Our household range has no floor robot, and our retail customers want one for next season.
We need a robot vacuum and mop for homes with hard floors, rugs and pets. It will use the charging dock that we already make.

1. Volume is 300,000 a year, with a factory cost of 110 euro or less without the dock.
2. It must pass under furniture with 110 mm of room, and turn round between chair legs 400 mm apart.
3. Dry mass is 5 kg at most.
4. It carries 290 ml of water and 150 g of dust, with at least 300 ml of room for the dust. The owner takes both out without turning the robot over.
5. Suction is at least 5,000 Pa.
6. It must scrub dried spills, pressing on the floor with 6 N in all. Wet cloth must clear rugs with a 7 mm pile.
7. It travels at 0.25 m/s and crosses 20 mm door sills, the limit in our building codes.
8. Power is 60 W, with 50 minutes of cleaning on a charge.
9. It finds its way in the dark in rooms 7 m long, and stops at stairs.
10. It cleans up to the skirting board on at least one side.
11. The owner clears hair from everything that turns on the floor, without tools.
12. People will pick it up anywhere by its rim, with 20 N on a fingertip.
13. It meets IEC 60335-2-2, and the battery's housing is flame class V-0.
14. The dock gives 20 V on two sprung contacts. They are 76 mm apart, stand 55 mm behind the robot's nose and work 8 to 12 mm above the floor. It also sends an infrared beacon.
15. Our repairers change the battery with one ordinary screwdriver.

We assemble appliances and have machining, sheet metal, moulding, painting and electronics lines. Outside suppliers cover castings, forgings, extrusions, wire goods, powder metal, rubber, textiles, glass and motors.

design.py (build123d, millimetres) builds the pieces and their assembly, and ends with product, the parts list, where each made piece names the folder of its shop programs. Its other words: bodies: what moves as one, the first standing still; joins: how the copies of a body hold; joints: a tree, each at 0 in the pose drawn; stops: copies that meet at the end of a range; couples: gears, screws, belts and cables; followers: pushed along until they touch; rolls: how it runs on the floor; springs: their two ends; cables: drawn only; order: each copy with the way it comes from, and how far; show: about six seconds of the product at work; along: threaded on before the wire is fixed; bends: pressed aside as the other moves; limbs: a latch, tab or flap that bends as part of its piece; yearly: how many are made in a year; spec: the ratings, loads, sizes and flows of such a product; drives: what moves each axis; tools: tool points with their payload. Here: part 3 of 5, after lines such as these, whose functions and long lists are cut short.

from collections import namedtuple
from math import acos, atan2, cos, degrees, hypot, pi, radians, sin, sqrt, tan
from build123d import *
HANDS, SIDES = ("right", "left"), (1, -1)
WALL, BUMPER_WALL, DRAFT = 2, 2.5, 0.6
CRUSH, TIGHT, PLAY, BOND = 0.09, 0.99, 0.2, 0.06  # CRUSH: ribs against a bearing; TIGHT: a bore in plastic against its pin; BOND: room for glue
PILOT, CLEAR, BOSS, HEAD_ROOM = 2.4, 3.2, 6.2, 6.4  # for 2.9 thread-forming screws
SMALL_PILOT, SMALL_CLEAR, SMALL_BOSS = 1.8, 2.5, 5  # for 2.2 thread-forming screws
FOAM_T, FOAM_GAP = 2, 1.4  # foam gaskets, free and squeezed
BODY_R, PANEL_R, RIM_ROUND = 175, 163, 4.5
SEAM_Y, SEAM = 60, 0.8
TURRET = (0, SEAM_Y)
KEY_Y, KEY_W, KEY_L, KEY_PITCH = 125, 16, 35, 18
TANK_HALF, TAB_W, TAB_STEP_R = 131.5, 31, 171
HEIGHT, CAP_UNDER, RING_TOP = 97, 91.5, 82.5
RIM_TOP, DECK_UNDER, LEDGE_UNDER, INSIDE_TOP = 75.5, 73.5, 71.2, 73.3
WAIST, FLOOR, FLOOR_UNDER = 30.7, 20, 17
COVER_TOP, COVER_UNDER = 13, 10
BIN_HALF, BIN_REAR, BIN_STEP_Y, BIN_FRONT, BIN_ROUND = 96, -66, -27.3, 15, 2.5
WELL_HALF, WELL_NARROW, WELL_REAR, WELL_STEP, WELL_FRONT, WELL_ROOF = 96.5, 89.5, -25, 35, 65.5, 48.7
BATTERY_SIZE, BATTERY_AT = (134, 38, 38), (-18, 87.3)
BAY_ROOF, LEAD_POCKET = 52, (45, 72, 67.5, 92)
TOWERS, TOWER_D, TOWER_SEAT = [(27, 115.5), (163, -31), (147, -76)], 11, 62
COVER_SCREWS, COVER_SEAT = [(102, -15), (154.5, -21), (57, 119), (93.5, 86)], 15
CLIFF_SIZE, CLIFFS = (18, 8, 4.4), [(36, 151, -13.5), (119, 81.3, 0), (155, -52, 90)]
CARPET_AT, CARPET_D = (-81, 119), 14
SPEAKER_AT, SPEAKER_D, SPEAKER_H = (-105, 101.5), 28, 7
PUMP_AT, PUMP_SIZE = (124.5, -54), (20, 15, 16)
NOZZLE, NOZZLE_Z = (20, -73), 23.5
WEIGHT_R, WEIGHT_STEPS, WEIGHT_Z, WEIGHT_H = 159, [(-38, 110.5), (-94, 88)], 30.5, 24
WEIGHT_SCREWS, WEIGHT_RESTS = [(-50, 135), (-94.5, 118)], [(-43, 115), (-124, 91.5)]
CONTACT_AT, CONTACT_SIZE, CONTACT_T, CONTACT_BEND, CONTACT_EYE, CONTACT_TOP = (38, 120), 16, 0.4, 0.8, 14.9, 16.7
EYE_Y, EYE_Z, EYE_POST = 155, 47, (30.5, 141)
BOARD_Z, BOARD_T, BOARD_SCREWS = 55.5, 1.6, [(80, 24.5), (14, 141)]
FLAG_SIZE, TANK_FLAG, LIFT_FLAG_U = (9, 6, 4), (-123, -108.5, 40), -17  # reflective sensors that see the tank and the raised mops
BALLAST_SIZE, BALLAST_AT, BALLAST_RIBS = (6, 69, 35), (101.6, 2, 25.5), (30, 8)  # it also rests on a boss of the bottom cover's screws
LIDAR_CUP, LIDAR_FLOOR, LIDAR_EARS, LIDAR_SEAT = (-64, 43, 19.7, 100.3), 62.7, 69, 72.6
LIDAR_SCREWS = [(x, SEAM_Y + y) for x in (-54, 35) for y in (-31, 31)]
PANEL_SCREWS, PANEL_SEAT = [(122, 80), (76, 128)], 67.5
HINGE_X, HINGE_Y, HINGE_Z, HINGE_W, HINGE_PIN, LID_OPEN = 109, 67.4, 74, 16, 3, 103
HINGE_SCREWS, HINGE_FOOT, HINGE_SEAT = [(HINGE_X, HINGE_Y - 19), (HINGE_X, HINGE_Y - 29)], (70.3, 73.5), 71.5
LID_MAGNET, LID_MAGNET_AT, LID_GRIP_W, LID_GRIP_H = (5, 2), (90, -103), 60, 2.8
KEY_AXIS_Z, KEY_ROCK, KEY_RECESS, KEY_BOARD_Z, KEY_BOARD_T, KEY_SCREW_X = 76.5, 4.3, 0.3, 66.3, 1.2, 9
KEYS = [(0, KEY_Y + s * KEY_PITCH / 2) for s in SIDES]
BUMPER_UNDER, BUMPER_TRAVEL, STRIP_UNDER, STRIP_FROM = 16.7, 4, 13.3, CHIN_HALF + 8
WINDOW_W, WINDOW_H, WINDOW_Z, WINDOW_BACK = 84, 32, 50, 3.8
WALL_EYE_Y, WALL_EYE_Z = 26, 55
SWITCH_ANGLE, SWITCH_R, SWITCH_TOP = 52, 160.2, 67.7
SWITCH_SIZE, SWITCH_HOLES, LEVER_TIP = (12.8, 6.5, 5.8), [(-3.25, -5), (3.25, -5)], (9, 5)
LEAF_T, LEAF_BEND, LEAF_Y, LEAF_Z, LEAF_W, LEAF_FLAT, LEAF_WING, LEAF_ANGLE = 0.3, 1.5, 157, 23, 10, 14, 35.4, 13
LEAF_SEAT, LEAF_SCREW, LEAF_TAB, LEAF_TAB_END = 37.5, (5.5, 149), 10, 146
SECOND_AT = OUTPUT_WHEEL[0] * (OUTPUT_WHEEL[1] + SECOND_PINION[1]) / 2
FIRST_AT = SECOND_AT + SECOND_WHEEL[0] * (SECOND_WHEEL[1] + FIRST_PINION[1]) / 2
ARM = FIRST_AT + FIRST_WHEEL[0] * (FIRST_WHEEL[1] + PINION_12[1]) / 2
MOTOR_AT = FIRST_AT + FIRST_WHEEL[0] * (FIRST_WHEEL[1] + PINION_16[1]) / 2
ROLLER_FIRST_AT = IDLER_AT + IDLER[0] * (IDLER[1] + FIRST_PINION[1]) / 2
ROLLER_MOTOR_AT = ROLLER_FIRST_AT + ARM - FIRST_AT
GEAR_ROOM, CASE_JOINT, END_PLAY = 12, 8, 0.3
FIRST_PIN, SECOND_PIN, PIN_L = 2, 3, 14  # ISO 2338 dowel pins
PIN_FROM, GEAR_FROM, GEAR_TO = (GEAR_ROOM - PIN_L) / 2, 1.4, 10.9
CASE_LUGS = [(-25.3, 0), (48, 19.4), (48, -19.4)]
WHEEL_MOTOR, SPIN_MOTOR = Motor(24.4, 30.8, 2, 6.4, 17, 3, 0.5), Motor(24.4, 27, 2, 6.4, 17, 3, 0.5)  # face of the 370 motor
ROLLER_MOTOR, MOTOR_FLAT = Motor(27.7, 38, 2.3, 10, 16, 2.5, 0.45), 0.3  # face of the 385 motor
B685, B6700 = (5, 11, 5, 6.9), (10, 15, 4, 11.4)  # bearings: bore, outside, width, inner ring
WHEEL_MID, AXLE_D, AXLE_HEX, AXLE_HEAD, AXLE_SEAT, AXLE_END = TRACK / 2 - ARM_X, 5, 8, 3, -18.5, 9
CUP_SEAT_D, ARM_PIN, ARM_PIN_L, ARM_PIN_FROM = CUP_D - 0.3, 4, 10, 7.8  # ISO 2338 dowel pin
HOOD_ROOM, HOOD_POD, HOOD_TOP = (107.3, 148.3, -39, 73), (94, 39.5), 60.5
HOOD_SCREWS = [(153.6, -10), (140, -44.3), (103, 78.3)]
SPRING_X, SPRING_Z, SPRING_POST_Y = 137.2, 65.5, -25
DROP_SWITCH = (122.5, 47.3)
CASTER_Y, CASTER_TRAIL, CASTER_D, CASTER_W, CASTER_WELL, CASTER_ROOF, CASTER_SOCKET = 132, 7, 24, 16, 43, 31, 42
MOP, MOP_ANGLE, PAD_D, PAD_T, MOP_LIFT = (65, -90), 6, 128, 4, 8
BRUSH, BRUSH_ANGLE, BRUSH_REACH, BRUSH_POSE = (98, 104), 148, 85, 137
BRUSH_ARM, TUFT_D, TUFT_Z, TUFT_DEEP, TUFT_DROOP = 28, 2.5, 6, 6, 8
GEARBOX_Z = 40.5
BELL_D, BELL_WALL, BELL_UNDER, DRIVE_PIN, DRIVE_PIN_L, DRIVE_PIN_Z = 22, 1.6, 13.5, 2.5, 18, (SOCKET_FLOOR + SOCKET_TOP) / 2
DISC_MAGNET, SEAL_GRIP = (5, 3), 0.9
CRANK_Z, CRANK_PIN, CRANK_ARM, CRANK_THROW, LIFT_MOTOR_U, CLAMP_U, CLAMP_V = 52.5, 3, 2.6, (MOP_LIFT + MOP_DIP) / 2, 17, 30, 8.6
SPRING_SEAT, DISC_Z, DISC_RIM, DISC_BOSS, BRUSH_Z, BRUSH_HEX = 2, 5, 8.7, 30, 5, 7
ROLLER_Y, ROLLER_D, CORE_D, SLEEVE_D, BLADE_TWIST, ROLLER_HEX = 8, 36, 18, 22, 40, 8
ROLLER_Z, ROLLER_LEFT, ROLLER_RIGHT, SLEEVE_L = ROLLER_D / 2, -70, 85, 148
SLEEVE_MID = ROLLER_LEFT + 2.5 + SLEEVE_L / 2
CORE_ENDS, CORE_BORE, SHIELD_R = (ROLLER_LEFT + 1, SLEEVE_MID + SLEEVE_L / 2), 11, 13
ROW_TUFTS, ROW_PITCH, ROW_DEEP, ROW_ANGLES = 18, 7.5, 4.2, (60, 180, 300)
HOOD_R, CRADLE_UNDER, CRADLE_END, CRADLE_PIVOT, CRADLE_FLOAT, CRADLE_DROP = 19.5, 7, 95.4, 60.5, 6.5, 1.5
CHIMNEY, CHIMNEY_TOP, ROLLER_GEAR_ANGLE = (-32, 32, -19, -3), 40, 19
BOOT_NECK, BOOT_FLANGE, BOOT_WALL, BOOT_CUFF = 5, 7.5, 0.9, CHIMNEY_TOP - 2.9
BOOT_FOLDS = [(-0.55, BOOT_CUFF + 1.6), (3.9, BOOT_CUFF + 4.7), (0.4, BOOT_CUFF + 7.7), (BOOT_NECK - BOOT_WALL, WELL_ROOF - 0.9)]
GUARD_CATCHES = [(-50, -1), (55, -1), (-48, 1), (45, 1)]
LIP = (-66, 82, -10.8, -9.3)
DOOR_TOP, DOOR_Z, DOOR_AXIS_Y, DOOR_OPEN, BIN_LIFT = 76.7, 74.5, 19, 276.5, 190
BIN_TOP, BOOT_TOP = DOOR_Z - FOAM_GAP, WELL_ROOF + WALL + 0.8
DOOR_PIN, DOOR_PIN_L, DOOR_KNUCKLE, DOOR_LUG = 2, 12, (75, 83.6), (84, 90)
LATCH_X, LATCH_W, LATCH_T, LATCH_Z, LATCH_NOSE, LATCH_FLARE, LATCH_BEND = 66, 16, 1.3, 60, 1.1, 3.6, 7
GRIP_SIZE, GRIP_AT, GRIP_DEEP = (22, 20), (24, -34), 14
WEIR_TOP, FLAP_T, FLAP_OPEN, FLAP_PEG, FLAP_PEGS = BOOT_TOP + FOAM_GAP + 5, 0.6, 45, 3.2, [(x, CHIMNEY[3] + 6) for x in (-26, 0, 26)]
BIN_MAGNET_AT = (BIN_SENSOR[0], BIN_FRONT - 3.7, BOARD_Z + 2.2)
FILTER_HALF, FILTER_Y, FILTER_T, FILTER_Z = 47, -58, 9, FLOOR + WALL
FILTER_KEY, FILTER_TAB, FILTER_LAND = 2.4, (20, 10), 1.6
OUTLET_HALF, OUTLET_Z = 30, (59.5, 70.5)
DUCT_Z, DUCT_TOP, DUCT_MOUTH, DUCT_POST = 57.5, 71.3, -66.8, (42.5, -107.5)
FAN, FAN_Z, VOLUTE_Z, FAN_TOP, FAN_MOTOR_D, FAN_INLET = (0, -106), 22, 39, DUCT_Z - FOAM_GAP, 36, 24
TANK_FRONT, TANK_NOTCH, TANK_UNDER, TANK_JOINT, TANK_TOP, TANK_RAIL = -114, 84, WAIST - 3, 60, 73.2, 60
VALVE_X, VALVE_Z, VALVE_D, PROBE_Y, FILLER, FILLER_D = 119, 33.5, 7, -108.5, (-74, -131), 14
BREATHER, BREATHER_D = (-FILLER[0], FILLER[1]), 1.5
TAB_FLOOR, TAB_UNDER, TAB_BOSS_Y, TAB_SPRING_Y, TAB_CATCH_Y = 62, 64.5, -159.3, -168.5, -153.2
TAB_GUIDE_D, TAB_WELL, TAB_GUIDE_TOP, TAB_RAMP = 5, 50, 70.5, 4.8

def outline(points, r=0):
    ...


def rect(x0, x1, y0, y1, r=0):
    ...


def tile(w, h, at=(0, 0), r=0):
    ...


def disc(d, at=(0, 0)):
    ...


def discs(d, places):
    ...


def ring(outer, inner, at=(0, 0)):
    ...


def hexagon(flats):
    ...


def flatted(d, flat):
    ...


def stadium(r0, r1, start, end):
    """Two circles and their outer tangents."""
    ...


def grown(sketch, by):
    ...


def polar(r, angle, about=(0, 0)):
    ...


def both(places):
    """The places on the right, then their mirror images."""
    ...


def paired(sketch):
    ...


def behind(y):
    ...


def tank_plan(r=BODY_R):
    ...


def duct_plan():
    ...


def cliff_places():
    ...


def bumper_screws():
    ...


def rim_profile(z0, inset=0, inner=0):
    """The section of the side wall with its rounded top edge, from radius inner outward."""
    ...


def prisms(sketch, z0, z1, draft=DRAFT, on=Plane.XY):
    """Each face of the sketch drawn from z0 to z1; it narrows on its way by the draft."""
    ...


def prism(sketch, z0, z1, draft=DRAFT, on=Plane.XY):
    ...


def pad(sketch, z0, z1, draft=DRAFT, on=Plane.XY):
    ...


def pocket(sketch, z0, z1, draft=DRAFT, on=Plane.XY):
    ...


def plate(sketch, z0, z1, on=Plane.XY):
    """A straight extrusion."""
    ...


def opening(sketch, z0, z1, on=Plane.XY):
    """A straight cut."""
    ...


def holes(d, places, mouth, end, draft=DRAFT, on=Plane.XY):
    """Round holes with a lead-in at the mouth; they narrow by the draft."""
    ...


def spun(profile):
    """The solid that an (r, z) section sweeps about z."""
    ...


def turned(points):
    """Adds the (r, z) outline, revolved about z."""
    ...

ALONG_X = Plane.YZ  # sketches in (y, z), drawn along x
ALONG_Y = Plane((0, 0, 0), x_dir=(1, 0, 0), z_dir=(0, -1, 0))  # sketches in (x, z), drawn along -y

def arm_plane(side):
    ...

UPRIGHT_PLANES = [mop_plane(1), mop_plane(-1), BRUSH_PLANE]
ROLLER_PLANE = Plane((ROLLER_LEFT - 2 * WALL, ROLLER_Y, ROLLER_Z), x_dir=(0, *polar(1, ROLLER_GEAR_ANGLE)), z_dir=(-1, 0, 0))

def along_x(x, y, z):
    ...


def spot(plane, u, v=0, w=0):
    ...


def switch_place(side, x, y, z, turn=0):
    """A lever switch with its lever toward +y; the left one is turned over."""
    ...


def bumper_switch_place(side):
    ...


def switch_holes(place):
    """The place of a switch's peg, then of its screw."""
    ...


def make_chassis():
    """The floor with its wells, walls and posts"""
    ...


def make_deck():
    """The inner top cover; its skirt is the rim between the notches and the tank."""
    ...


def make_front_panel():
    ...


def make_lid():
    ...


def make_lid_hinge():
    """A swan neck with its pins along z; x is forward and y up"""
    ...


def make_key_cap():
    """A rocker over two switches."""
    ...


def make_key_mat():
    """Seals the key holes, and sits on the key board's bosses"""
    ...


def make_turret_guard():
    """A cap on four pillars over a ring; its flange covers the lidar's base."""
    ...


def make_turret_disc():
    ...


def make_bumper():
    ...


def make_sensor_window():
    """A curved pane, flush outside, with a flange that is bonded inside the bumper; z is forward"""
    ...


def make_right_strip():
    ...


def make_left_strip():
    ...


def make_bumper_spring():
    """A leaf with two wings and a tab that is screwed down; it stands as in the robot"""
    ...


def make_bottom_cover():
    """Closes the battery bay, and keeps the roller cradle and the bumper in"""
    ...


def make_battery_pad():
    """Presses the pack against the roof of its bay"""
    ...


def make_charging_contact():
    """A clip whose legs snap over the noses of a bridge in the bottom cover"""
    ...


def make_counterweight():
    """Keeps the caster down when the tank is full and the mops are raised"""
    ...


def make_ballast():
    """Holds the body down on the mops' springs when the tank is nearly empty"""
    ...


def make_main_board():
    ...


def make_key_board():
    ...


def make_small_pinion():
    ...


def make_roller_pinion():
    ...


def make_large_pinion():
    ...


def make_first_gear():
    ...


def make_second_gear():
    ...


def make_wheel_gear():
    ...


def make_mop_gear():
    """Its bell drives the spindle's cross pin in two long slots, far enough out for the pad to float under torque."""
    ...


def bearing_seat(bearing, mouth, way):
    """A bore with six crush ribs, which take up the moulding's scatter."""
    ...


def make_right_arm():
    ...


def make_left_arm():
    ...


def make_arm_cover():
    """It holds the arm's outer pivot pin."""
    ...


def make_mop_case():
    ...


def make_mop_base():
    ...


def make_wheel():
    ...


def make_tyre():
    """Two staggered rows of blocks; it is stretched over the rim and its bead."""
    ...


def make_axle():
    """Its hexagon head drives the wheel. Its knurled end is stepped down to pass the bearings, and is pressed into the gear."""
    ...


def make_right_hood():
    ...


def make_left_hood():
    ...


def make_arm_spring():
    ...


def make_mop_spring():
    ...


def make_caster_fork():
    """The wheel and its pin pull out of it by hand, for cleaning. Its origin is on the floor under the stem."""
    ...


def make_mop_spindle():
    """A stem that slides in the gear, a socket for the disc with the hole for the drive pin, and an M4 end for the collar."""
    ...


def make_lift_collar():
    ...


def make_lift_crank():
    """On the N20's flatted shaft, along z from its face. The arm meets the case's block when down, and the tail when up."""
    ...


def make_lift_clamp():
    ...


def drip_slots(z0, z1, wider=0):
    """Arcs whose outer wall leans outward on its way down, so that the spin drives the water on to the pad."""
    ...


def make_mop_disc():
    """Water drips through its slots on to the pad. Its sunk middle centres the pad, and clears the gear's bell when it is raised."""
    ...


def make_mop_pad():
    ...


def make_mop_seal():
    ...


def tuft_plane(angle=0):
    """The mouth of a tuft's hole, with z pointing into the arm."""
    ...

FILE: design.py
def guard_windows():
    """The holes under the guard's barbs."""
    return [tile(8.6, 2.3, (x, ROLLER_Y + way * (HOOD_R + WALL))) for x, way in GUARD_CATCHES]


def make_roller_guard():
    """Its barbs are ramped both ways, so that a finger pulls it off; two lugs beside the chimney hold it sideways."""
    y, out, under = ROLLER_Y, HOOD_R + WALL, CRADLE_UNDER - WALL
    with BuildPart() as part:
        plate(rect(ROLLER_LEFT - 1.8, CRADLE_END, CHIMNEY[2] - 2, y + out + 5, 3), under, CRADLE_UNDER)
        chamfer(part.edges().group_by(Axis.Z)[0], 0.8)
        pad(paired(rect(CHIMNEY[1] + 0.1, CHIMNEY[1] + 2.1, CHIMNEY[2], y - out - 0.6)), CRADLE_UNDER, CRADLE_UNDER + 3.5)
        pad(rect(ROLLER_LEFT + 2, CRADLE_END - 4, y + out + 3.2, y + out + 4.9), CRADLE_UNDER, COVER_UNDER + 1)
        opening([rect(ROLLER_LEFT, ROLLER_RIGHT - 1, y - 15.3, y + 15.5, 2), grown(rect(*LIP), -0.1)] + guard_windows(), under, CRADLE_UNDER)
        for x, way in GUARD_CATCHES:
            barb = [(1.15, CRADLE_UNDER), (2.8, CRADLE_UNDER), (2.4, ROLLER_Z + 2.6), (1.4, ROLLER_Z + 2.6), (0.2, ROLLER_Z + 1), (0.2, ROLLER_Z + 0.7),
                    (0.9, ROLLER_Z - 0.1), (1, ROLLER_Z - 0.1)]
            add(prism(outline([(y + way * (out + u), z) for u, z in barb]), x - 5, x + 5, 0, ALONG_X) & prism(tile(8, 80, (x, y)), CRADLE_UNDER, 30))
    return part.part


def make_guard_lip():
    with BuildPart() as part:
        plate(rect(LIP[0], LIP[1], 0.3, CRADLE_UNDER), 0, LIP[3] - LIP[2])
    return part.part


def boot_loft(sections):
    """A solid round the chimney, through its outline grown by so much at each height."""
    return Solid.make_loft([(Pos(0, 0, z) * grown(rect(*CHIMNEY, 2), by)).outer_wire() for by, z in sections], ruled=True)


def boot_bore():
    return boot_loft([(-0.1, BOOT_CUFF), (-0.55, BOOT_CUFF + 0.5), *BOOT_FOLDS, (BOOT_FOLDS[-1][0], BOOT_TOP)])


def make_suction_boot():
    """A bellows, soft enough for the cradle to float. Its neck is buttoned into the well's roof, and its cuff snaps over the chimney's bead."""
    mouth, roof, bead = rect(*CHIMNEY, 2), WELL_ROOF + WALL, [(BOOT_NECK + 0.45, WELL_ROOF - drop) for drop in (0.5, 0)]
    with BuildPart() as part:
        add(boot_loft([(0.5, BOOT_CUFF)] + [(by + BOOT_WALL, z) for by, z in BOOT_FOLDS] + bead))
        plate(grown(mouth, BOOT_NECK), WELL_ROOF, roof)
        plate(grown(mouth, BOOT_FLANGE), roof, BOOT_TOP)
        add(boot_bore(), mode=Mode.SUBTRACT)
    return part.part


def core_hollows():
    start, end = CORE_ENDS
    return [prism(Rot(0, 0, ROLLER_GEAR_ANGLE) * hexagon(ROLLER_HEX + 0.3), start, start + 9, on=ALONG_X),
            prism(disc(CORE_BORE), end, start + 11, 0.55, ALONG_X)]


def row_planes(angle):
    """The mouths of one row's tuft holes on the sleeve, which lies along z; each plane's z points inward, and all are parallel."""
    places = [ROW_PITCH * (k - (ROW_TUFTS - 1) / 2) for k in range(ROW_TUFTS)]
    return [Plane((*polar(SLEEVE_D / 2, angle + BLADE_TWIST * 2 * abs(z) / SLEEVE_L), z), z_dir=(*polar(-1, angle + BLADE_TWIST / 2), 0)) for z in places]


def tuft_holes(place=Location()):
    r = TUFT_D / 2
    drill = spun(outline([(0, -1), (r, -1), (r, ROW_DEEP), (0, ROW_DEEP + r / tan(radians(59)))]))
    return [place * plane.location * drill for angle in ROW_ANGLES for plane in row_planes(angle)]


def make_roller_core(drilled=True):
    """Along x, with a hair shield and a hexagon socket at the driven end. The sleeve is floated on over the other end with compressed air."""
    start, end = CORE_ENDS
    with BuildPart() as part:
        revolve(outline([(start, 0), (start, SHIELD_R), (start + 1.3, SHIELD_R), (start + 1.5, CORE_D / 2), (end - 2, CORE_D / 2), (end, CORE_D / 2 - 0.7),
                         (end, 0)]), Axis.X)
        add(core_hollows() + (tuft_holes(along_x(SLEEVE_MID, 0, 0)) if drilled else []), mode=Mode.SUBTRACT)
    return part.part


def twisted(section):
    """The section swept along the roller as a chevron."""
    return [Solid.extrude_linear_with_rotation(section, (0, 0, 0), (0, 0, way * SLEEVE_L / 2), way * BLADE_TWIST) for way in SIDES]


def make_roller_sleeve(drilled=True):
    with BuildPart() as part:
        plate(disc(SLEEVE_D), -SLEEVE_L / 2, SLEEVE_L / 2)
        with PolarLocations(0, 3):
            add(twisted(outline([(SLEEVE_D / 2 - 1, -1), (ROLLER_D / 2 - 0.02, -0.5), (ROLLER_D / 2 - 0.02, 0.5), (SLEEVE_D / 2 - 1, 1)])))
        opening(disc(CORE_D - 0.5), -SLEEVE_L / 2, SLEEVE_L / 2)
        if drilled:
            add(tuft_holes(), mode=Mode.SUBTRACT)
    return part.part


def make_roller_end():
    """Plug, hair shield and the stub for a 685 bearing, along z from the core's end."""
    seat, bore = ROLLER_RIGHT + 2.5 - SLEEVE_MID - SLEEVE_L / 2, CORE_BORE / 2
    with BuildPart() as part:
        turned([(bore - 1.9, -8), (bore - 0.4, -8), (bore - 0.04, -7.6), (bore + 0.04, 0), (SHIELD_R, 0), (SHIELD_R, 2), (B685[3] / 2 + 0.1, 2),
                (B685[3] / 2, seat), (B685[0] / 2 + 0.02, seat),
                (B685[0] / 2 + 0.02, seat + 4.7), (B685[0] / 2 - 0.3, seat + 5), (0, seat + 5), (0, seat + 3), (1, seat + 3), (1.3, 0), (bore - 2.1, 0)])
    return part.part


def make_roller_cap():
    """Holds the idle bearing, and drops into the cradle; its upper end tapers, so that the roller tilts out."""
    with BuildPart() as part:
        pad(rect(-8.1, 8.1, CRADLE_UNDER - ROLLER_Z, 8, 2), -0.1, 5.9)
        opening(outline([(4.5, 6), (8.2, 5.2), (8.2, 6)]), -9, 9, ALONG_X)
        bearing_seat((*B685[:2], B685[2] + 0.1), -0.1, 1)
        opening(disc(B685[1] - 2.6), 0, 6)
        pocket(outline([(-6.2, -9.2), (6.2, -9.2), (6.2, -5.2), (3, -7.2), (-3, -7.2), (-6.2, -5.2)], 0.5), -0.1, 4)
    return part.part


# ---------------------------------------------------------------- bin and fan duct

def bin_plan(front, inset):
    return rect(inset - BIN_HALF, BIN_HALF - inset, BIN_REAR + inset, front - inset, BIN_ROUND + 0.6 - inset)


def bin_outlet():
    return rect(-OUTLET_HALF, OUTLET_HALF, *OUTLET_Z, 2)


def latch_windows():
    return paired(rect(LATCH_X - 4, LATCH_X + 4, LATCH_Z - 0.1, LATCH_Z + 4))


def make_bin():
    """Hinges and latches lie outside its rim, so that no hole passes the door's gasket by."""
    step, inlet, rear = BOOT_TOP + FOAM_GAP, rect(*CHIMNEY, 2), BIN_REAR + 0.5
    with BuildPart() as part:
        pad(bin_plan(BIN_FRONT, 0.5), BIN_TOP, step)
        pad(bin_plan(BIN_STEP_Y, 0.5), BIN_TOP, FLOOR)
        chamfer(part.edges().group_by(Axis.Z)[0], 1.5)
        pocket(bin_plan(BIN_FRONT, 2.3), BIN_TOP, step + 1.8)
        pocket(bin_plan(BIN_STEP_Y, 2.3), BIN_TOP, FILTER_Z)
        # the inlet's weir with the flap's pegs, the outlet, the magnet's slot, and the filter's guides, keyway and sill
        flap_seat = [tile(1.6, 10, (x, y - 0.2)) for x, y in FLAP_PEGS] + [tile(2 * FLAP_PEGS[-1][0] + 10, 1.6, FLAP_PEGS[1])]
        pad(grown(inlet, 1.6) + flap_seat, step + 1.8, WEIR_TOP)
        pad(discs(FLAP_PEG, FLAP_PEGS), step + 1.8, WEIR_TOP + 3)
        pocket(inlet, step, WEIR_TOP)
        x, y, z = BIN_MAGNET_AT
        pad(rect(x - 4, x + 4, y - 2.4, BIN_FRONT - 1.5), step + 1.8, z + 1)
        opening(tile(LID_MAGNET[0] + BOND, LID_MAGNET[1] + BOND, (x, y)), z - LID_MAGNET[0] / 2, z + 1)
        opening(bin_outlet(), -BIN_REAR + 1, -BIN_REAR - 3.5, ALONG_Y)
        x0, x1, y0, y1, side = FILTER_HALF - 2.4, FILTER_HALF + 3, FILTER_Y - FOAM_GAP + 0.25, FILTER_Y + FILTER_T, FILTER_HALF + 0.2
        guide = [(side, rear + 1), (x1, rear + 1), (x1, y1 + 2.4), (x0, y1 + 2.4), (x0, y1 - 0.2), (side, y1 - 0.2), (side, y0), (x0, y0), (x0, y0 - 2.5),
                 (side, y0 - 2.5)]
        right, left = paired(outline(guide))
        keyed = right + rect(side, x1 + FILTER_KEY, y0 - 2.5, FILTER_Y + 5) - rect(side, side + FILTER_KEY, y0, FILTER_Y + WALL + PLAY)
        pad([keyed, left], FILTER_Z, BIN_TOP)
        plate(rect(-side - 1, side + 1, y0 - 1.8, y0 - 0.1), FILTER_Z, FILTER_Z + 3)
        # hinge lugs and latch noses
        r, rim = DOOR_TOP - DOOR_Z, BIN_TOP - DOOR_Z
        lug = disc(2 * r) + outline([(-5.5, rim), (-4.4, rim), (-r, 0), (r, 0), (r, rim), (0, -3.8), (-3, -4.2), (-4.6, -6.5), (-5.5, -6.5)])
        nose = [(rear + 0.5, LATCH_Z), (rear - LATCH_NOSE, LATCH_Z), (rear - LATCH_NOSE, LATCH_Z + 0.6), (rear + 0.5, LATCH_Z + 4)]
        for s in SIDES:
            add(prism(Pos(DOOR_AXIS_Y, DOOR_Z) * lug, s * DOOR_LUG[0], s * DOOR_LUG[1], 0, ALONG_X))
            plate(outline(nose), s * LATCH_X - 3.5, s * LATCH_X + 3.5, ALONG_X)
        opening(disc(DOOR_PIN + PLAY, (DOOR_AXIS_Y, DOOR_Z)), -BIN_HALF, BIN_HALF, ALONG_X)
    return part.part


def make_inlet_flap():
    """The air lifts it; it falls shut when the fan stops, and keeps the dirt in."""
    with BuildPart() as part:
        plate(rect(CHIMNEY[0] - 2, CHIMNEY[1] + 2, CHIMNEY[2] - 2, FLAP_PEGS[0][1] + 5, 3), WEIR_TOP, WEIR_TOP + FLAP_T)
        opening(discs(FLAP_PEG - 0.2, FLAP_PEGS), WEIR_TOP, WEIR_TOP + FLAP_T)
    return part.part


def make_bin_door():
    """With two finger pockets to lift the bin by, and two loop latches with flared tails. It swings right round, out of the dust's way."""
    back, r = BIN_REAR + 0.4, DOOR_TOP - DOOR_Z
    with BuildPart() as part:
        plate(bin_plan(BIN_FRONT, 0.5), DOOR_Z, DOOR_TOP)
        grips = paired(tile(*GRIP_SIZE, GRIP_AT, 4))
        pad([grown(grip, 1.8) for grip in grips], DOOR_Z, DOOR_TOP - GRIP_DEEP - 1.8)
        pocket(grips, DOOR_TOP, DOOR_TOP - GRIP_DEEP)
        ribs = [disc(1.6, (GRIP_AT[0] - GRIP_SIZE[0] / 2, GRIP_AT[1] + 3 * k)) for k in (-1.5, -0.5, 0.5, 1.5)]
        pad([face for rib in ribs for face in paired(rib)], DOOR_TOP - GRIP_DEEP, DOOR_Z)
        knuckle = disc(2 * r, (DOOR_AXIS_Y, DOOR_Z)) + rect(BIN_FRONT - 1, DOOR_AXIS_Y, DOOR_Z, DOOR_TOP)
        tail = [(back - 0.15, LATCH_Z - 1.6), (back - LATCH_FLARE, LATCH_Z - 5.2), (back - LATCH_FLARE - 0.8, LATCH_Z - 4.2), (back - LATCH_T, LATCH_Z - 0.8)]
        latch = [(back + 1, DOOR_TOP), (back + 1, DOOR_Z), (back, DOOR_Z), *tail, (back - LATCH_T - 0.2, DOOR_Z), (back - LATCH_T - 0.2, DOOR_TOP)]
        for s in SIDES:
            plate(knuckle, s * DOOR_KNUCKLE[0], s * DOOR_KNUCKLE[1], ALONG_X)
            opening(disc(DOOR_PIN - 0.01, (DOOR_AXIS_Y, DOOR_Z)), s * DOOR_KNUCKLE[1], s * (DOOR_LUG[1] - DOOR_PIN_L - 0.5), ALONG_X)
            add(prism(outline(latch), -BIN_HALF, BIN_HALF, 0, ALONG_X) & prism(tile(LATCH_W, 20, (s * LATCH_X, back)), DOOR_TOP, LATCH_Z - 6))
        opening(latch_windows(), -back - 1, -back + 3, ALONG_Y)
    return part.part


def make_door_gasket():
    """It lies on the bin's rim and across the top of the filter."""
    with BuildPart() as part:
        plate(bin_plan(BIN_FRONT, 0.5), 0, FOAM_T)
        x, y, filter_x, filter_y = BIN_HALF - 4.5, BIN_FRONT - 4.5, FILTER_HALF + FILTER_KEY + 3.5, FILTER_Y + FILTER_T + 3
        right = [(filter_x, filter_y), (filter_x, BIN_REAR + 4.5), (x, BIN_REAR + 4.5), (x, y)]
        opening(outline(right + [(-u, v) for u, v in right[::-1]]), 0, FOAM_T)
    return part.part


def make_inlet_gasket():
    with BuildPart() as part:
        mouth = rect(*CHIMNEY, 2)
        plate(grown(mouth, BOOT_FLANGE) - grown(mouth, BOOT_FLANGE - 3.2), 0, FOAM_T)
    return part.part


def make_filter_gasket():
    with BuildPart() as part:
        plate(filter_room(0) - filter_room(3), 0, FOAM_T)
    return part.part


def filter_room(inset, lower=0):
    """The frame's outline, set in all round and by more at the top."""
    return tile(2 * (FILTER_HALF - inset), BIN_TOP - FILTER_Z - 2 * inset - lower, (0, -lower / 2))


def make_filter_frame():
    """z runs with the air reversed: the grid at the clean side, the mesh on the rim. A rib lets it in one way only; a finger hooks under its tab."""
    top = (BIN_TOP - FILTER_Z) / 2
    with BuildPart() as part:
        pad(filter_room(0), 0, FILTER_T - 0.5)
        pocket(filter_room(2, FILTER_LAND), FILTER_T - 0.5, 1.2)
        opening([tile(27, 19.5, (29.5 * i, 11 * j - FILTER_LAND / 2), 2) for i in (-1, 0, 1) for j in SIDES], 0, 1.2)
        pad(rect(-FILTER_HALF - FILTER_KEY, 1 - FILTER_HALF, -top, top), 0, WALL)
        pad(rect(-FILTER_TAB[0] / 2, FILTER_TAB[0] / 2, top - 2.2, top - 0.1, 0.8), FILTER_T - 0.5, FILTER_T + FILTER_TAB[1])
    return part.part


def make_filter_mesh():
    with BuildPart() as part:
        plate(filter_room(0.2, 2.1), 0, 0.5)
    return part.part


def make_bin_seal():
    with BuildPart() as part:
        mouth = rect(-OUTLET_HALF, OUTLET_HALF, OUTLET_Z[0], OUTLET_Z[1] - 1.2, 1)
        plate(grown(mouth, 4) - mouth, 0, FOAM_T)
    return part.part


def make_fan_duct():
    """Leads the air from the bin into the fan, which it holds down on its seat."""
    with BuildPart() as part:
        pad(duct_plan(), DUCT_Z, DUCT_TOP)
        pad(stadium(3.9, 3.9, *both([DUCT_POST])), DUCT_Z, DUCT_Z + WALL)
        pocket(grown(duct_plan(), -WALL) + tile(2 * OUTLET_HALF, 6, (0, DUCT_MOUTH)), DUCT_TOP, DUCT_Z + WALL)
        opening([disc(FAN_INLET + 2, FAN)] + discs(CLEAR, both([DUCT_POST])), DUCT_Z, DUCT_Z + WALL)
    return part.part


def make_duct_lid():
    with BuildPart() as part:
        plate(duct_plan(), DUCT_TOP, INSIDE_TOP)
        plate((grown(duct_plan(), -WALL - 0.1) - grown(duct_plan(), -WALL - 1.3)) & behind(DUCT_MOUTH - 6), DUCT_TOP - 1.5, DUCT_TOP)
    return part.part


def make_fan_seat():
    with BuildPart() as part:
        r = FAN_MOTOR_D / 2
        turned([(r - 6, FLOOR), (r + 3.2, FLOOR), (r + 3.2, FAN_Z + 6), (r - 0.2, FAN_Z + 6), (r - 0.2, FAN_Z), (r - 6, FAN_Z)])
    return part.part


def make_fan_gasket():
    with BuildPart() as part:
        plate(ring(38, FAN_INLET + 2), 0, FOAM_T)
    return part.part


# ---------------------------------------------------------------- water tank

def make_tank():
    """The tub, with two grooves for the chassis's rails"""
    with BuildPart() as part:
        pad(tank_plan(), TANK_JOINT, TANK_UNDER)
        pocket(grown(tank_plan(), -WALL), TANK_JOINT, TANK_UNDER + WALL)
        pad(paired(rect(TANK_RAIL - 3.5, TANK_RAIL + 3.5, -151, TANK_FRONT - 1)), TANK_UNDER + WALL, TANK_UNDER + 3 + WALL)
        opening(paired(rect(TANK_RAIL - 1.5, TANK_RAIL + 1.5, -149, TANK_FRONT + 1)), TANK_UNDER, TANK_UNDER + 3)
        opening(disc(VALVE_D, (VALVE_X, VALVE_Z)), -TANK_FRONT - 1, -TANK_FRONT + 3, ALONG_Y)
    return part.part


def tab_channel(wall=0):
    return rect(-TAB_W / 2 - 0.35 - wall, TAB_W / 2 + 0.35 + wall, -200, -140)


def filler_recess(wall=0):
    """For the plug's flange, its tab and a finger nail."""
    return stadium(FILLER_D / 2 + 4.2 + wall, 7 + wall, FILLER, (FILLER[0] + 17, FILLER[1]))


def make_tank_cover():
    """Its raised band is the rear section of the rim."""
    inner = grown(tank_plan(), -WALL)
    with BuildPart() as part:
        rim = spun(rim_profile(TANK_JOINT))
        add(prism(tank_plan(BODY_R + 5), TANK_JOINT, TANK_TOP) & rim)
        band = rect(-TANK_HALF, TANK_HALF, -200, -90) - disc(2 * PANEL_R + 1)
        add(prism(band, TANK_TOP, RIM_TOP, 0) & rim)
        # hollow, with a tongue that enters the tub, the tab's channel and the filler
        room = prisms(inner - tab_channel(WALL) - filler_recess(1.8), TANK_JOINT, TANK_TOP - WALL)
        add(room + prisms(filler_recess(2.3), TANK_JOINT, TANK_TOP - 2 * WALL), mode=Mode.SUBTRACT)
        pocket(tab_channel(), RIM_TOP, TAB_FLOOR)
        plate((grown(tank_plan(), -WALL - 0.1) - grown(tank_plan(), -WALL - 1.3)) & tab_channel(WALL - 0.5), TANK_JOINT - 1.5, TANK_JOINT)
        pad(disc(3.6, (0, TAB_SPRING_Y)), TAB_FLOOR, TAB_UNDER + WALL)
        pad(disc(TAB_GUIDE_D + 7.2, (0, TAB_BOSS_Y)), TANK_JOINT, TAB_WELL - WALL)
        pocket(disc(TAB_GUIDE_D + 3.4, (0, TAB_BOSS_Y)), TAB_FLOOR, TAB_WELL)
        pad(disc(TAB_GUIDE_D, (0, TAB_BOSS_Y)), TAB_WELL, TAB_GUIDE_TOP)
        holes(SMALL_PILOT, [(0, TAB_BOSS_Y)], TAB_GUIDE_TOP, TAB_GUIDE_TOP - 7)
        opening(filler_recess(), TANK_TOP - WALL, TANK_TOP)
        opening(disc(FILLER_D, FILLER), TANK_JOINT, TANK_TOP)
        # the breather lets the air out from beyond the tab's channel as the tank is filled, and in as the pump draws
        holes(BREATHER_D, [BREATHER], TANK_TOP, TANK_TOP - WALL)
    return part.part

def make_tank_tab():
    """Pressed down, it lets its barb out from behind the deck's catch."""
    lane = rect(-TAB_W / 2, TAB_W / 2, -200, -140)
    top = [(PANEL_R + 0.5, RIM_TOP), (TAB_STEP_R, RIM_TOP), (TAB_STEP_R + 1.5, RIM_TOP - 2.6), (BODY_R - 0.7, RIM_TOP - 3.2), (BODY_R - 0.1, RIM_TOP - 4.5)]
    with BuildPart() as part:
        add(spun(outline([(PANEL_R + 0.3, TAB_UNDER)] + top + [(BODY_R, TAB_UNDER)])) & prism(lane, TAB_UNDER, RIM_TOP + 1))
        # tongue, barb, spring seat, and the sleeve that keeps it from cocking
        plate(rect(-12, 12, -PANEL_R - 1, TAB_CATCH_Y + TAB_RAMP + 0.2), TAB_UNDER, TAB_UNDER + WALL)
        barb = [(0, TAB_UNDER + 1), (0.1, TANK_TOP - 0.2), (0.5, TANK_TOP - 0.2), (TAB_RAMP, LEDGE_UNDER - 0.3), (TAB_RAMP + 0.1, TAB_UNDER + 1)]
        comb = rect(-10, 10, -170, TAB_CATCH_Y + 2.4) + [rect(x - 0.9, x + 0.9, -170, -140) for x in (-9.1, -3, 3, 9.1)]
        add(prism(outline([(TAB_CATCH_Y + y, z) for y, z in barb]), -12, 12, 0, ALONG_X) & prism(comb, TAB_UNDER, RIM_TOP))
        core = ring(2 * (BODY_R - 1.8), 2 * (PANEL_R + 2)) & rect(1.8 - TAB_W / 2, TAB_W / 2 - 1.8, -200, -140)
        pocket(core, TAB_UNDER, RIM_TOP - 4.8)
        pocket(ring(2 * TAB_STEP_R + 0.6, 2 * (PANEL_R + 2.2)) & rect(2 - TAB_W / 2, TAB_W / 2 - 2, -200, -140), TAB_UNDER, DECK_UNDER)
        foot = TAB_WELL + TAB_UNDER - TAB_FLOOR + 0.5
        sleeve = TAB_GUIDE_D + 2.6
        pad(disc(sleeve, (0, TAB_BOSS_Y)) + rect(-sleeve / 2, sleeve / 2, -PANEL_R - 1.5, TAB_BOSS_Y), TAB_UNDER + WALL, TAB_GUIDE_TOP)
        pad(disc(sleeve, (0, TAB_BOSS_Y)), TAB_UNDER, foot)
        pocket(disc(TAB_GUIDE_D + PLAY, (0, TAB_BOSS_Y)), foot, TAB_GUIDE_TOP)
    return part.part


def make_tank_plug():
    r = FILLER_D / 2
    with BuildPart() as part:
        turned([(0, -0.2), (r + 4, -0.2), (r + 4, -2), (r + 0.35, -2), (r + 0.35, -6), (r - 0.6, -7), (r - 2, -7), (r - 2.2, -2), (0, -2)])
        plate(rect(r + 2, r + 10, -4, 4, 2), -1.2, -0.2)
    return part.part


# ---------------------------------------------------------------- bought parts

def make_screw(d, length, head, high, pointed=True):
    """A pan head with a cross recess."""
    tip = [(d / 2, 0.8 * d - length), (0.1 * d, -length)] if pointed else [(d / 2, 0.35 - length), (d / 2 - 0.35, -length)]
    with BuildPart() as part:
        turned([(0, high), (0.32 * head, high), (head / 2, 0.55 * high), (head / 2, 0), (d / 2, 0)] + tip + [(0, -length)])
        opening(tile(0.52 * head, 0.13 * head) + tile(0.13 * head, 0.52 * head), 0.45 * high, high)
    return part.part


def make_pin(d, length):
    with BuildPart() as part:
        plate(disc(d), 0, length)
        chamfer(part.edges().filter_by(GeomType.CIRCLE), d / 10)
    return part.part


def make_annulus(outer, inner, high):
    with BuildPart() as part:
        plate(ring(outer, inner), 0, high)
    return part.part


def make_inner_ring(bearing):
    return make_annulus(bearing[3], bearing[0], bearing[2])


def make_outer_ring(bearing):
    return make_annulus(bearing[1], bearing[3] + 0.4, bearing[2])


def make_lock_nut():
    with BuildPart() as part:
        plate(hexagon(7), 0, 3.2)
        plate(disc(6.6), 3.2, 5)
        opening(disc(4), 0, 5)
    return part.part


def make_clip():
    with BuildPart() as part:
        plate(ring(7, 3.2) - rect(0, 4, -1.4, 1.4), 0, 0.6)
    return part.part


def make_motor(motor, encoder=False):
    """Its face is at z = 0, the shaft toward +z; the socket is on its back."""
    d, length = motor.d, motor.length
    with BuildPart() as part:
        plate(disc(d), -length, 0)
        fillet(part.edges().filter_by(GeomType.CIRCLE), 0.8)
        plate(disc(motor.boss), 0, 1.7)
        if encoder:
            plate(disc(d - 1), -length - 1.2, -length)
        plate(tile(3, 7, (d / 2 - 3.5, 0)), -length - (4 if encoder else 2.5), -length)
        opening(disc(motor.shaft + 0.06), -length - 2, 2)
        opening(disc(d - 4), 3 - length, -5)
        opening(discs(motor.thread, [(0, s * motor.screws / 2) for s in SIDES]), -4, 0)
    return part.part


def make_rotor(motor, encoder=False):
    with BuildPart() as part:
        plate(disc(motor.shaft), -motor.length - 2 * encoder, 2)
        plate(flatted(motor.shaft, MOTOR_FLAT), 2, 7.5)
        plate(disc(motor.d - 5), 3.2 - motor.length, -5.2)
        if encoder:
            plate(disc(12), -motor.length - 4, -motor.length - 2)
    return part.part


def make_lift_motor():
    with BuildPart() as part:
        plate(tile(10, 12), -9, 0)
        plate(disc(12) & tile(10, 12), -24, -9)
        plate(tile(3, 8, (-2, 0)), -26, -24)
        opening(disc(3.06), -6, 0)
    return part.part


def make_lift_shaft():
    with BuildPart() as part:
        plate(disc(3), -5.9, 0.5)
        plate(flatted(3, 0.5), 0.5, 5)
    return part.part


def make_switch():
    w, d, h = SWITCH_SIZE
    with BuildPart() as part:
        plate(rect(-w / 2, w / 2, -d, 0), -h / 2, h / 2)
        plate([tile(0.9, 2.4, (x, -d - 1)) for x in (-5, 5)], -0.3, 0.3)
        opening(discs(2, SWITCH_HOLES), -h / 2, h / 2)
        opening(rect(-5.8, -5.5, -2.5, 0), -1.9, 1.9)
    return part.part


def make_switch_lever():
    x, y = LEVER_TIP
    with BuildPart() as part:
        plate(outline([(-5.8, -2.5), (-5.5, -2.5), (-5.5, 0.6), (x - 1, y - 0.3), (x + 1.5, y - 0.3), (x + 1.5, y), (x - 1, y), (-5.8, 0.85)]), -1.9, 1.9)
    return part.part


def make_tact_switch():
    with BuildPart() as part:
        plate(tile(6, 6), 0, 3.5)
        plate(disc(3.5), 3.5, 5)
    return part.part


def make_lidar_base():
    """With its belt motor at the tail; the origin is on the floor under the head."""
    ears, motor = [(x, y - SEAM_Y) for x, y in LIDAR_SCREWS], (-48, 0)
    with BuildPart() as part:
        plate(stadium(33, 14, (0, 0), motor), LIDAR_FLOOR + 0.5, INSIDE_TOP)
        plate(disc(24.4, motor), 54.5, LIDAR_FLOOR + 0.5)
        plate([stadium(4, 6, at, (0.5 * at[0], 0.5 * at[1])) for at in ears], LIDAR_EARS, LIDAR_EARS + WALL)
        plate(tile(8, 4, (-48, -16)), 54.5, LIDAR_EARS - 3)
        plate(tile(8, 6, (-48, -14)), LIDAR_FLOOR + 0.5, LIDAR_EARS - 3)
        opening(discs(CLEAR, ears), LIDAR_EARS, LIDAR_EARS + WALL)
        opening(disc(37.1), LIDAR_FLOOR + 3, INSIDE_TOP)
    return part.part


def make_lidar_head():
    with BuildPart() as part:
        plate(disc(60), INSIDE_TOP + 0.5, HEIGHT - 3.5)
        fillet(part.edges().group_by(Axis.Z)[-1], 1.5)
        plate(disc(37), LIDAR_FLOOR + 3.1, INSIDE_TOP + 0.5)
        eye = (RING_TOP + CAP_UNDER) / 2
        opening([stadium(3.8, 3.8, (-15, eye), (-7, eye)), disc(7, (12, eye))], -31, -22, ALONG_Y)
    return part.part


def make_fan():
    """A volute over its motor; it blows toward -x."""
    scroll = Face(Wire([Edge.make_three_point_arc((0, 37), (36, 0), (0, -35)), Edge.make_three_point_arc((0, -35), (-34, 0), (-27, 19)),
                        *Wire.make_polygon([(-27, 19), (-36, 19), (-36, 37), (0, 37)], close=False).edges()]))
    with BuildPart() as part:
        plate(scroll, VOLUTE_Z, FAN_TOP)
        plate(disc(FAN_MOTOR_D), FAN_Z, VOLUTE_Z)
        plate(tile(5, 10, (FAN_MOTOR_D / 2 + 1, 0)), VOLUTE_Z - 8, VOLUTE_Z - 3)
        opening(disc(66, (1, 0.5)) + rect(-37, 0, 20.5, 35.2), VOLUTE_Z + 2, FAN_TOP - 2)
        opening(disc(FAN_INLET), FAN_TOP - 2, FAN_TOP)
        opening(disc(4.06), FAN_Z + 3, VOLUTE_Z + 2)
    return part.part


def make_impeller():
    with BuildPart() as part:
        plate(disc(4), FAN_Z + 3.1, VOLUTE_Z + 3)
        plate(disc(60), VOLUTE_Z + 3, VOLUTE_Z + 4.5)
        plate(disc(8), VOLUTE_Z + 4.5, VOLUTE_Z + 8)
        plate([Rot(0, 0, 40 * k) * outline([(12, 0), (21, 7), (24, 17), (23, 17), (20, 7.6), (12, 1.2)]) for k in range(9)], VOLUTE_Z + 4.5, VOLUTE_Z + 10.5)
        plate(ring(60, FAN_INLET), VOLUTE_Z + 10.5, VOLUTE_Z + 12)
    return part.part


def make_battery():
    with BuildPart() as part:
        length, width, high = BATTERY_SIZE
        plate(tile(width, high, (0, high / 2), 8), -length / 2, length / 2, ALONG_X)
    return part.part


def make_cliff_sensor():
    with BuildPart() as part:
        plate(tile(*CLIFF_SIZE[:2]), 0, CLIFF_SIZE[2])
        opening(discs(3.4, both([(3, 0)])), 0, 2)
    return part.part


def make_flag_sensor():
    """It looks along +x."""
    with BuildPart() as part:
        length, width, high = FLAG_SIZE
        plate(tile(length, width), 0, high)
        opening([disc(2, (s * 1.4, high / 2)) for s in SIDES], length / 2 - 1, length / 2, ALONG_X)
    return part.part


def make_carpet_sensor():
    with BuildPart() as part:
        plate(disc(CARPET_D), 0, 8)
        plate(disc(8), 8, 10)
    return part.part


def make_speaker():
    """Its cone faces down."""
    r = SPEAKER_D / 2
    with BuildPart() as part:
        turned([(0, 1.8), (4, 2.4), (r - 2, 0.6), (r - 2, 0), (r, 0), (r, 3), (8, 4.5), (8, SPEAKER_H), (0, SPEAKER_H)])
    return part.part


def make_magnet(d, high):
    with BuildPart() as part:
        plate(disc(d), 0, high)
    return part.part


def make_hook_tape():
    """Punched where the water runs through."""
    with BuildPart() as part:
        plate(ring(PAD_D - 8, DISC_BOSS + 6), 0, DISC_Z - PAD_T)
        add(drip_slots(0, DISC_Z - PAD_T, 1.5), mode=Mode.SUBTRACT)
    return part.part


def make_front_sensor():
    """Two line lasers and a camera, looking along +y."""
    with BuildPart() as part:
        plate(tile(54, 14, r=2), -7, 7)
        plate(paired(stadium(5, 4, (21, -3), (EYE_POST[0], EYE_POST[1] - EYE_Y))), -1, 1)
        opening(discs(CLEAR, both([(EYE_POST[0], EYE_POST[1] - EYE_Y)])), -1, 1)
        plate([disc(8)] + discs(6, both([(20, 0)])), -7, -9, ALONG_Y)
    return part.part


def make_wall_sensor():
    """Its nose sits in the bumper's side window; x is outward."""
    with BuildPart() as part:
        plate(tile(10.8, 6.8, (WALL_EYE_Y, WALL_EYE_Z), 2), 168.5, 171.6, ALONG_X)
        plate(tile(14, 10, (WALL_EYE_Y, WALL_EYE_Z), 1), 164.5, 168.5, ALONG_X)
    return part.part


def make_pump():
    """Two channels; the inlet points up, the outlets toward -y."""
    w, d, h = PUMP_SIZE
    with BuildPart() as part:
        plate(tile(w, d), 0, h)
        plate(disc(12, (-3, 0)), h, h + 20)
        plate(disc(3, (7, 0)), h, h + 5)
        plate(discs(3, [(s * 3.5, NOZZLE_Z - FLOOR + 1) for s in SIDES]), d / 2, d / 2 + 4, ALONG_Y)
    return part.part


def make_nozzle():
    with BuildPart() as part:
        plate(disc(4), FLOOR_UNDER, FLOOR)
        plate(disc(6), FLOOR, NOZZLE_Z + 2.3)
        plate(disc(3, (0, NOZZLE_Z)), 0, 8, ALONG_X)
        opening(disc(1.5), FLOOR_UNDER, NOZZLE_Z + 0.7)
        opening(disc(1.5, (0, NOZZLE_Z)), 0, 8, ALONG_X)
    return part.part


def make_tank_valve():
    """Sprung shut, and drawn as the probe holds it open; it draws from its underside, at the tank's floor."""
    r = (VALVE_D - BOND) / 2
    with BuildPart() as part:
        turned([(0, 7), (r, 7), (r, 0), (r + 1.5, 0), (r + 1.5, -1.2), (2.3, -1.2), (1.5, 0.2), (1.5, 6), (0, 6)])
        opening(tile(2.4, 2.2, (0, 1 - r)), 4, 7)
        opening(tile(2.4, r, (0, -r / 2)), 4, 6)
    return part.part


def make_water_probe():
    """An elbow with a screw ear: the probe points toward -y, the barb up."""
    with BuildPart() as part:
        plate(disc(5), -2.5, 3)
        plate(disc(3), 3, 8)
        plate(disc(3), 0, 9, ALONG_Y)
        plate(stadium(2.3, 2.3, (0, 0), (7, -0.5)), -2.5, -1)
        opening(disc(SMALL_CLEAR, (7, -0.5)), -2.5, -1)
        opening(disc(1.8), -1.2, 8)
        opening(disc(1.6), 0, 9, ALONG_Y)
    return part.part


def make_filter_pleats():
    w, h, folds = 2 * FILTER_HALF - 4.3, BIN_TOP - FILTER_Z - 4.3, 30
    crest = [(-w / 2 + w * k / folds, 1.2 + 6.4 * (k % 2)) for k in range(folds + 1)]
    with BuildPart() as part:
        plate(outline(crest + [(x, z + 0.8) for x, z in crest[::-1]]), FILTER_LAND - h / 2, h / 2, ALONG_Y)
    return part.part


def make_bristle_row():
    """A row of tufts, stapled through the sleeve into the core; where they spread they are drawn as one strip"""
    with BuildPart() as part:
        add(twisted((outline([(0, -1), (ROLLER_D / 2 - 0.3, -1.8), (ROLLER_D / 2 - 0.3, 1.8), (0, 1)]) - disc(SLEEVE_D + 0.06)).face()))
        add([prism(disc(TUFT_D + 0.08), -0.9, ROW_DEEP, 0, plane) for plane in row_planes(0)])
    return part.part


def make_tuft():
    """Drawn as the floor bends it; free, its tip hangs 3 lower"""
    with BuildPart() as part:
        plate(disc(TUFT_D + 0.04), -0.5, TUFT_DEEP, tuft_plane())
        tip = Plane(Pos(BRUSH_REACH, 0, 0.9) * Rot(0, -90, 0))
        loft([tuft_plane().offset(-0.5) * disc(TUFT_D + 0.04), tip * Face(Wire([Edge.make_ellipse(0.8, 4.5)]))])
    return part.part


# ---------------------------------------------------------------- assembly

UP = Rot(180, 0, 0)  # turns a screw so that it is driven from below
ARMS = [arm_plane(side) for side in SIDES]
MOPS = UPRIGHT_PLANES[:2]
TRAINS = [(plane, ARM) for plane in ARMS] + [(plane, MOTOR_AT) for plane in UPRIGHT_PLANES]
LIFTS = [Plane(spot(plane, LIFT_MOTOR_U, 0, GEARBOX_Z - CRANK_Z), x_dir=(0, 0, -1), z_dir=-plane.x_dir) for plane in MOPS]
MOP_PLACES = [Pos(side * MOP[0], MOP[1]) * Rot(0, 0, side * MOP_ANGLE) for side in SIDES]
BRUSH_PLACE = Pos(*BRUSH) * Rot(0, 0, BRUSH_POSE)
SWITCH_PLACES = [switch_place(side, *DROP_SWITCH, HOOD_TOP) for side in SIDES] + [bumper_switch_place(side) for side in SIDES]
FILTER_PLANE = Plane((0, FILTER_Y, (FILTER_Z + BIN_TOP) / 2), x_dir=(-1, 0, 0), z_dir=(0, 1, 0))
CASTER_AXLE = (0, CASTER_Y - CASTER_TRAIL, CASTER_D / 2)
IDLE_X = ROLLER_RIGHT + 2.5


def on(plane, u=0, v=0, w=0):
    return plane.location * Pos(u, v, w)


if __name__ == "__main__":
    screw = {length: make_screw(2.9, length, 5.5, 2.4) for length in (9.5, 19, 32)}
    small_screw, switch_screw = make_screw(2.2, 6.5, 4.2, 1.83), make_screw(1.9, 9.5, 3.6, 1.58)
    motor_screw, roller_motor_screw = make_screw(3, 5, 5.6, 2.4, pointed=False), make_screw(2.5, 5, 5, 2.1, pointed=False)
    first_pin, second_pin, door_pin = make_pin(FIRST_PIN, PIN_L), make_pin(SECOND_PIN, PIN_L), make_pin(DOOR_PIN, DOOR_PIN_L)
    inner_685, outer_685, inner_6700, outer_6700 = make_inner_ring(B685), make_outer_ring(B685), make_inner_ring(B6700), make_outer_ring(B6700)
    wheel_motor, wheel_rotor = make_motor(WHEEL_MOTOR, True), make_rotor(WHEEL_MOTOR, True)
    spin_motor, spin_rotor = make_motor(SPIN_MOTOR), make_rotor(SPIN_MOTOR)
    small_pinion, large_pinion, first_gear, second_gear = make_small_pinion(), make_large_pinion(), make_first_gear(), make_second_gear()
    arm_cover, wheel_gear, wheel, tyre, axle, arm_spring = make_arm_cover(), make_wheel_gear(), make_wheel(), make_tyre(), make_axle(), make_arm_spring()
    mop_case, mop_base, mop_gear, spindle, mop_spring = make_mop_case(), make_mop_base(), make_mop_gear(), make_mop_spindle(), make_mop_spring()
    collar, lock_nut, crank = make_lift_collar(), make_lock_nut(), make_lift_crank()
    clamp, lift_motor, lift_shaft = make_lift_clamp(), make_lift_motor(), make_lift_shaft()
    mop_disc, mop_pad, disc_magnet, lid_magnet = make_mop_disc(), make_mop_pad(), make_magnet(*DISC_MAGNET), make_magnet(*LID_MAGNET)
    hook_tape, mop_seal, flag_sensor = make_hook_tape(), make_mop_seal(), make_flag_sensor()
    arm_pin, drive_pin = make_pin(ARM_PIN, ARM_PIN_L), make_pin(DRIVE_PIN, DRIVE_PIN_L)
    hinge, contact, switch, lever, tact_switch = make_lid_hinge(), make_charging_contact(), make_switch(), make_switch_lever(), make_tact_switch()
    cliff_sensor, nozzle, tuft, bristle_row, ballast = make_cliff_sensor(), make_nozzle(), make_tuft(), make_bristle_row(), make_ballast()
    assembly = Compound(children=[
        Location() * make_chassis(),  # Chassis-1
        Location() * make_deck(),  # Deck-1
        *[Pos(*at, TOWER_SEAT) * UP * screw[9.5] for at in both(TOWERS)],  # Deck screw
        Location() * make_front_panel(),  # Front panel-1
        *[Pos(*at, PANEL_SEAT) * UP * screw[9.5] for at in both(PANEL_SCREWS)],  # Panel screw
        Location() * make_lid(),  # Lid-1
        *[along_x(side * HINGE_X, HINGE_Y, HINGE_Z) * hinge for side in SIDES],  # Lid hinge
        *[Pos(*at, HINGE_SEAT) * UP * small_screw for at in both(HINGE_SCREWS)],  # Hinge screw
        *[Pos(*at, z) * lid_magnet for z in (RIM_TOP + PLAY, RIM_TOP - LID_MAGNET[1]) for at in both([LID_MAGNET_AT])],  # Lid magnet
        Location() * make_key_cap(),  # Key cap-1
        Pos(0, KEY_Y, DECK_UNDER - 1) * make_key_mat(),  # Key mat-1
        Pos(0, KEY_Y, KEY_BOARD_Z) * make_key_board(),  # Key board-1
        *[Pos(*at, KEY_BOARD_Z + KEY_BOARD_T) * tact_switch for at in KEYS],  # Key switch
        *[Pos(side * KEY_SCREW_X, KEY_Y, KEY_BOARD_Z) * UP * small_screw for side in SIDES],  # Key board screw
        Pos(*TURRET) * make_lidar_base(),  # Lidar base-1
        Pos(*TURRET) * make_lidar_head(),  # Lidar head-1
        Location() * make_turret_guard(),  # Turret guard-1
        Pos(*TURRET, HEIGHT - 0.5) * make_turret_disc(),  # Turret disc-1
        *[Pos(*at, LIDAR_SEAT) * screw[9.5] for at in LIDAR_SCREWS],  # Lidar screw
        Location() * make_bumper(),  # Bumper-1
        Plane((0, 0, WINDOW_Z), x_dir=(-1, 0, 0), z_dir=(0, 1, 0)).location * make_sensor_window(),  # Sensor window-1
        Location() * make_wall_sensor(),  # Wall sensor-1
        Location() * make_right_strip(),  # Right strip-1
        Location() * make_left_strip(),  # Left strip-1
        *[Pos(*at, BUMPER_UNDER - 1.8) * UP * screw[9.5] for at in bumper_screws()],  # Bumper screw
        Location() * make_bumper_spring(),  # Bumper spring-1
        *[Pos(*at, LEAF_SEAT + LEAF_T) * small_screw for at in both([LEAF_SCREW])],  # Spring screw
        *[place * switch for place in SWITCH_PLACES],  # Lever switch
        *[place * lever for place in SWITCH_PLACES],  # Switch lever
        *[Pos(*switch_holes(place)[1], HOOD_TOP + SWITCH_SIZE[2]) * switch_screw for place in SWITCH_PLACES[:2]],  # Drop switch screw
        *[Pos(*switch_holes(place)[1], SWITCH_TOP - SWITCH_SIZE[2]) * UP * switch_screw for place in SWITCH_PLACES[2:]],  # Bumper switch screw
        Location() * make_bottom_cover(),  # Bottom cover-1
        *[Pos(*at, COVER_SEAT) * UP * screw[9.5] for at in both(COVER_SCREWS)],  # Cover screw
        *[Pos(*at, COVER_UNDER) * contact for at in both([CONTACT_AT])],  # Charging contact
        Pos(*BATTERY_AT, BAY_ROOF - BATTERY_SIZE[2]) * make_battery(),  # Battery-1
        Pos(*BATTERY_AT, COVER_TOP) * make_battery_pad(),  # Battery pad-1
        Location() * make_counterweight(),  # Counterweight-1
        *[Pos(side * BALLAST_AT[0], *BALLAST_AT[1:]) * ballast for side in SIDES],  # Ballast
        *[Pos(*at, WEIGHT_Z + WEIGHT_H) * screw[32] for at in WEIGHT_SCREWS],  # Weight screw
        Pos(0, 0, BOARD_Z) * make_main_board(),  # Main board-1
        *[Pos(*at, BOARD_Z + BOARD_T) * screw[9.5] for at in both(BOARD_SCREWS)],  # Board screw
        Pos(0, EYE_Y, EYE_Z) * make_front_sensor(),  # Front sensor-1
        *[Pos(*at, EYE_Z + 1) * screw[9.5] for at in both([EYE_POST])],  # Sensor screw
        *[Pos(0, 0, FLOOR) * place * cliff_sensor for place in cliff_places()],  # Cliff sensor
        Pos(*CARPET_AT, FLOOR) * make_carpet_sensor(),  # Carpet sensor-1
        Pos(*SPEAKER_AT, FLOOR) * make_speaker(),  # Speaker-1
        # gear trains: right wheel, left wheel, right mop, left mop, side brush, then the roller
        *[on(plane, FIRST_AT) * first_gear for plane, _ in TRAINS],  # First gear
        on(ROLLER_PLANE, ROLLER_FIRST_AT) * first_gear,  # First gear-6
        *[on(plane, FIRST_AT, 0, PIN_FROM) * first_pin for plane, _ in TRAINS],  # First pin
        on(ROLLER_PLANE, ROLLER_FIRST_AT, 0, PIN_FROM) * first_pin,  # First pin-6
        *[on(plane, SECOND_AT) * second_gear for plane, _ in TRAINS],  # Second gear
        *[on(plane, SECOND_AT, 0, PIN_FROM) * second_pin for plane, _ in TRAINS],  # Second pin
        *[on(plane, u, s * WHEEL_MOTOR.screws / 2) * motor_screw for plane, u in TRAINS for s in SIDES],  # Motor screw
        *[on(ROLLER_PLANE, ROLLER_MOTOR_AT, s * ROLLER_MOTOR.screws / 2) * roller_motor_screw for s in SIDES],  # Roller motor screw
        *[on(plane, ARM) * small_pinion for plane in ARMS],  # Small pinion
        on(ROLLER_PLANE, ROLLER_MOTOR_AT) * make_roller_pinion(),  # Roller pinion-1
        *[on(plane, MOTOR_AT) * large_pinion for plane in UPRIGHT_PLANES],  # Large pinion
        # wheels
        on(ARMS[0]) * make_right_arm(),  # Right arm-1
        on(ARMS[1]) * make_left_arm(),  # Left arm-1
        *[on(plane) * arm_cover for plane in ARMS],  # Arm cover
        *[on(plane, ARM, 0, ARM_PIN_FROM) * arm_pin for plane in ARMS],  # Arm pin
        *[on(plane, *at, CASE_JOINT + WALL) * screw[9.5] for plane in ARMS for at in CASE_LUGS],  # Arm screw
        *[on(plane, ARM, 0, -WALL) * wheel_motor for plane in ARMS],  # Wheel motor
        *[on(plane, ARM, 0, -WALL) * wheel_rotor for plane in ARMS],  # Wheel rotor
        *[on(plane, 0, 0, w) * outer_685 for plane in ARMS for w in (-B685[2], -14)],  # Axle bearing outer
        *[on(plane, 0, 0, w) * inner_685 for plane in ARMS for w in (-B685[2], -14)],  # Axle bearing inner
        *[on(plane) * wheel_gear for plane in ARMS],  # Wheel gear
        *[on(plane) * axle for plane in ARMS],  # Axle
        *[on(plane) * wheel for plane in ARMS],  # Wheel
        *[on(plane, 0, 0, WHEEL_MID) * tyre for plane in ARMS],  # Tyre
        Location() * make_right_hood(),  # Right hood-1
        Location() * make_left_hood(),  # Left hood-1
        *[Pos(*at, FLOOR_UNDER) * UP * screw[9.5] for at in both(HOOD_SCREWS)],  # Hood screw
        *[Pos(side * SPRING_X, SPRING_POST_Y, SPRING_Z) * Rot(-90, 0, 0) * arm_spring for side in SIDES],  # Arm spring
        Pos(0, CASTER_Y) * make_caster_fork(),  # Caster fork-1
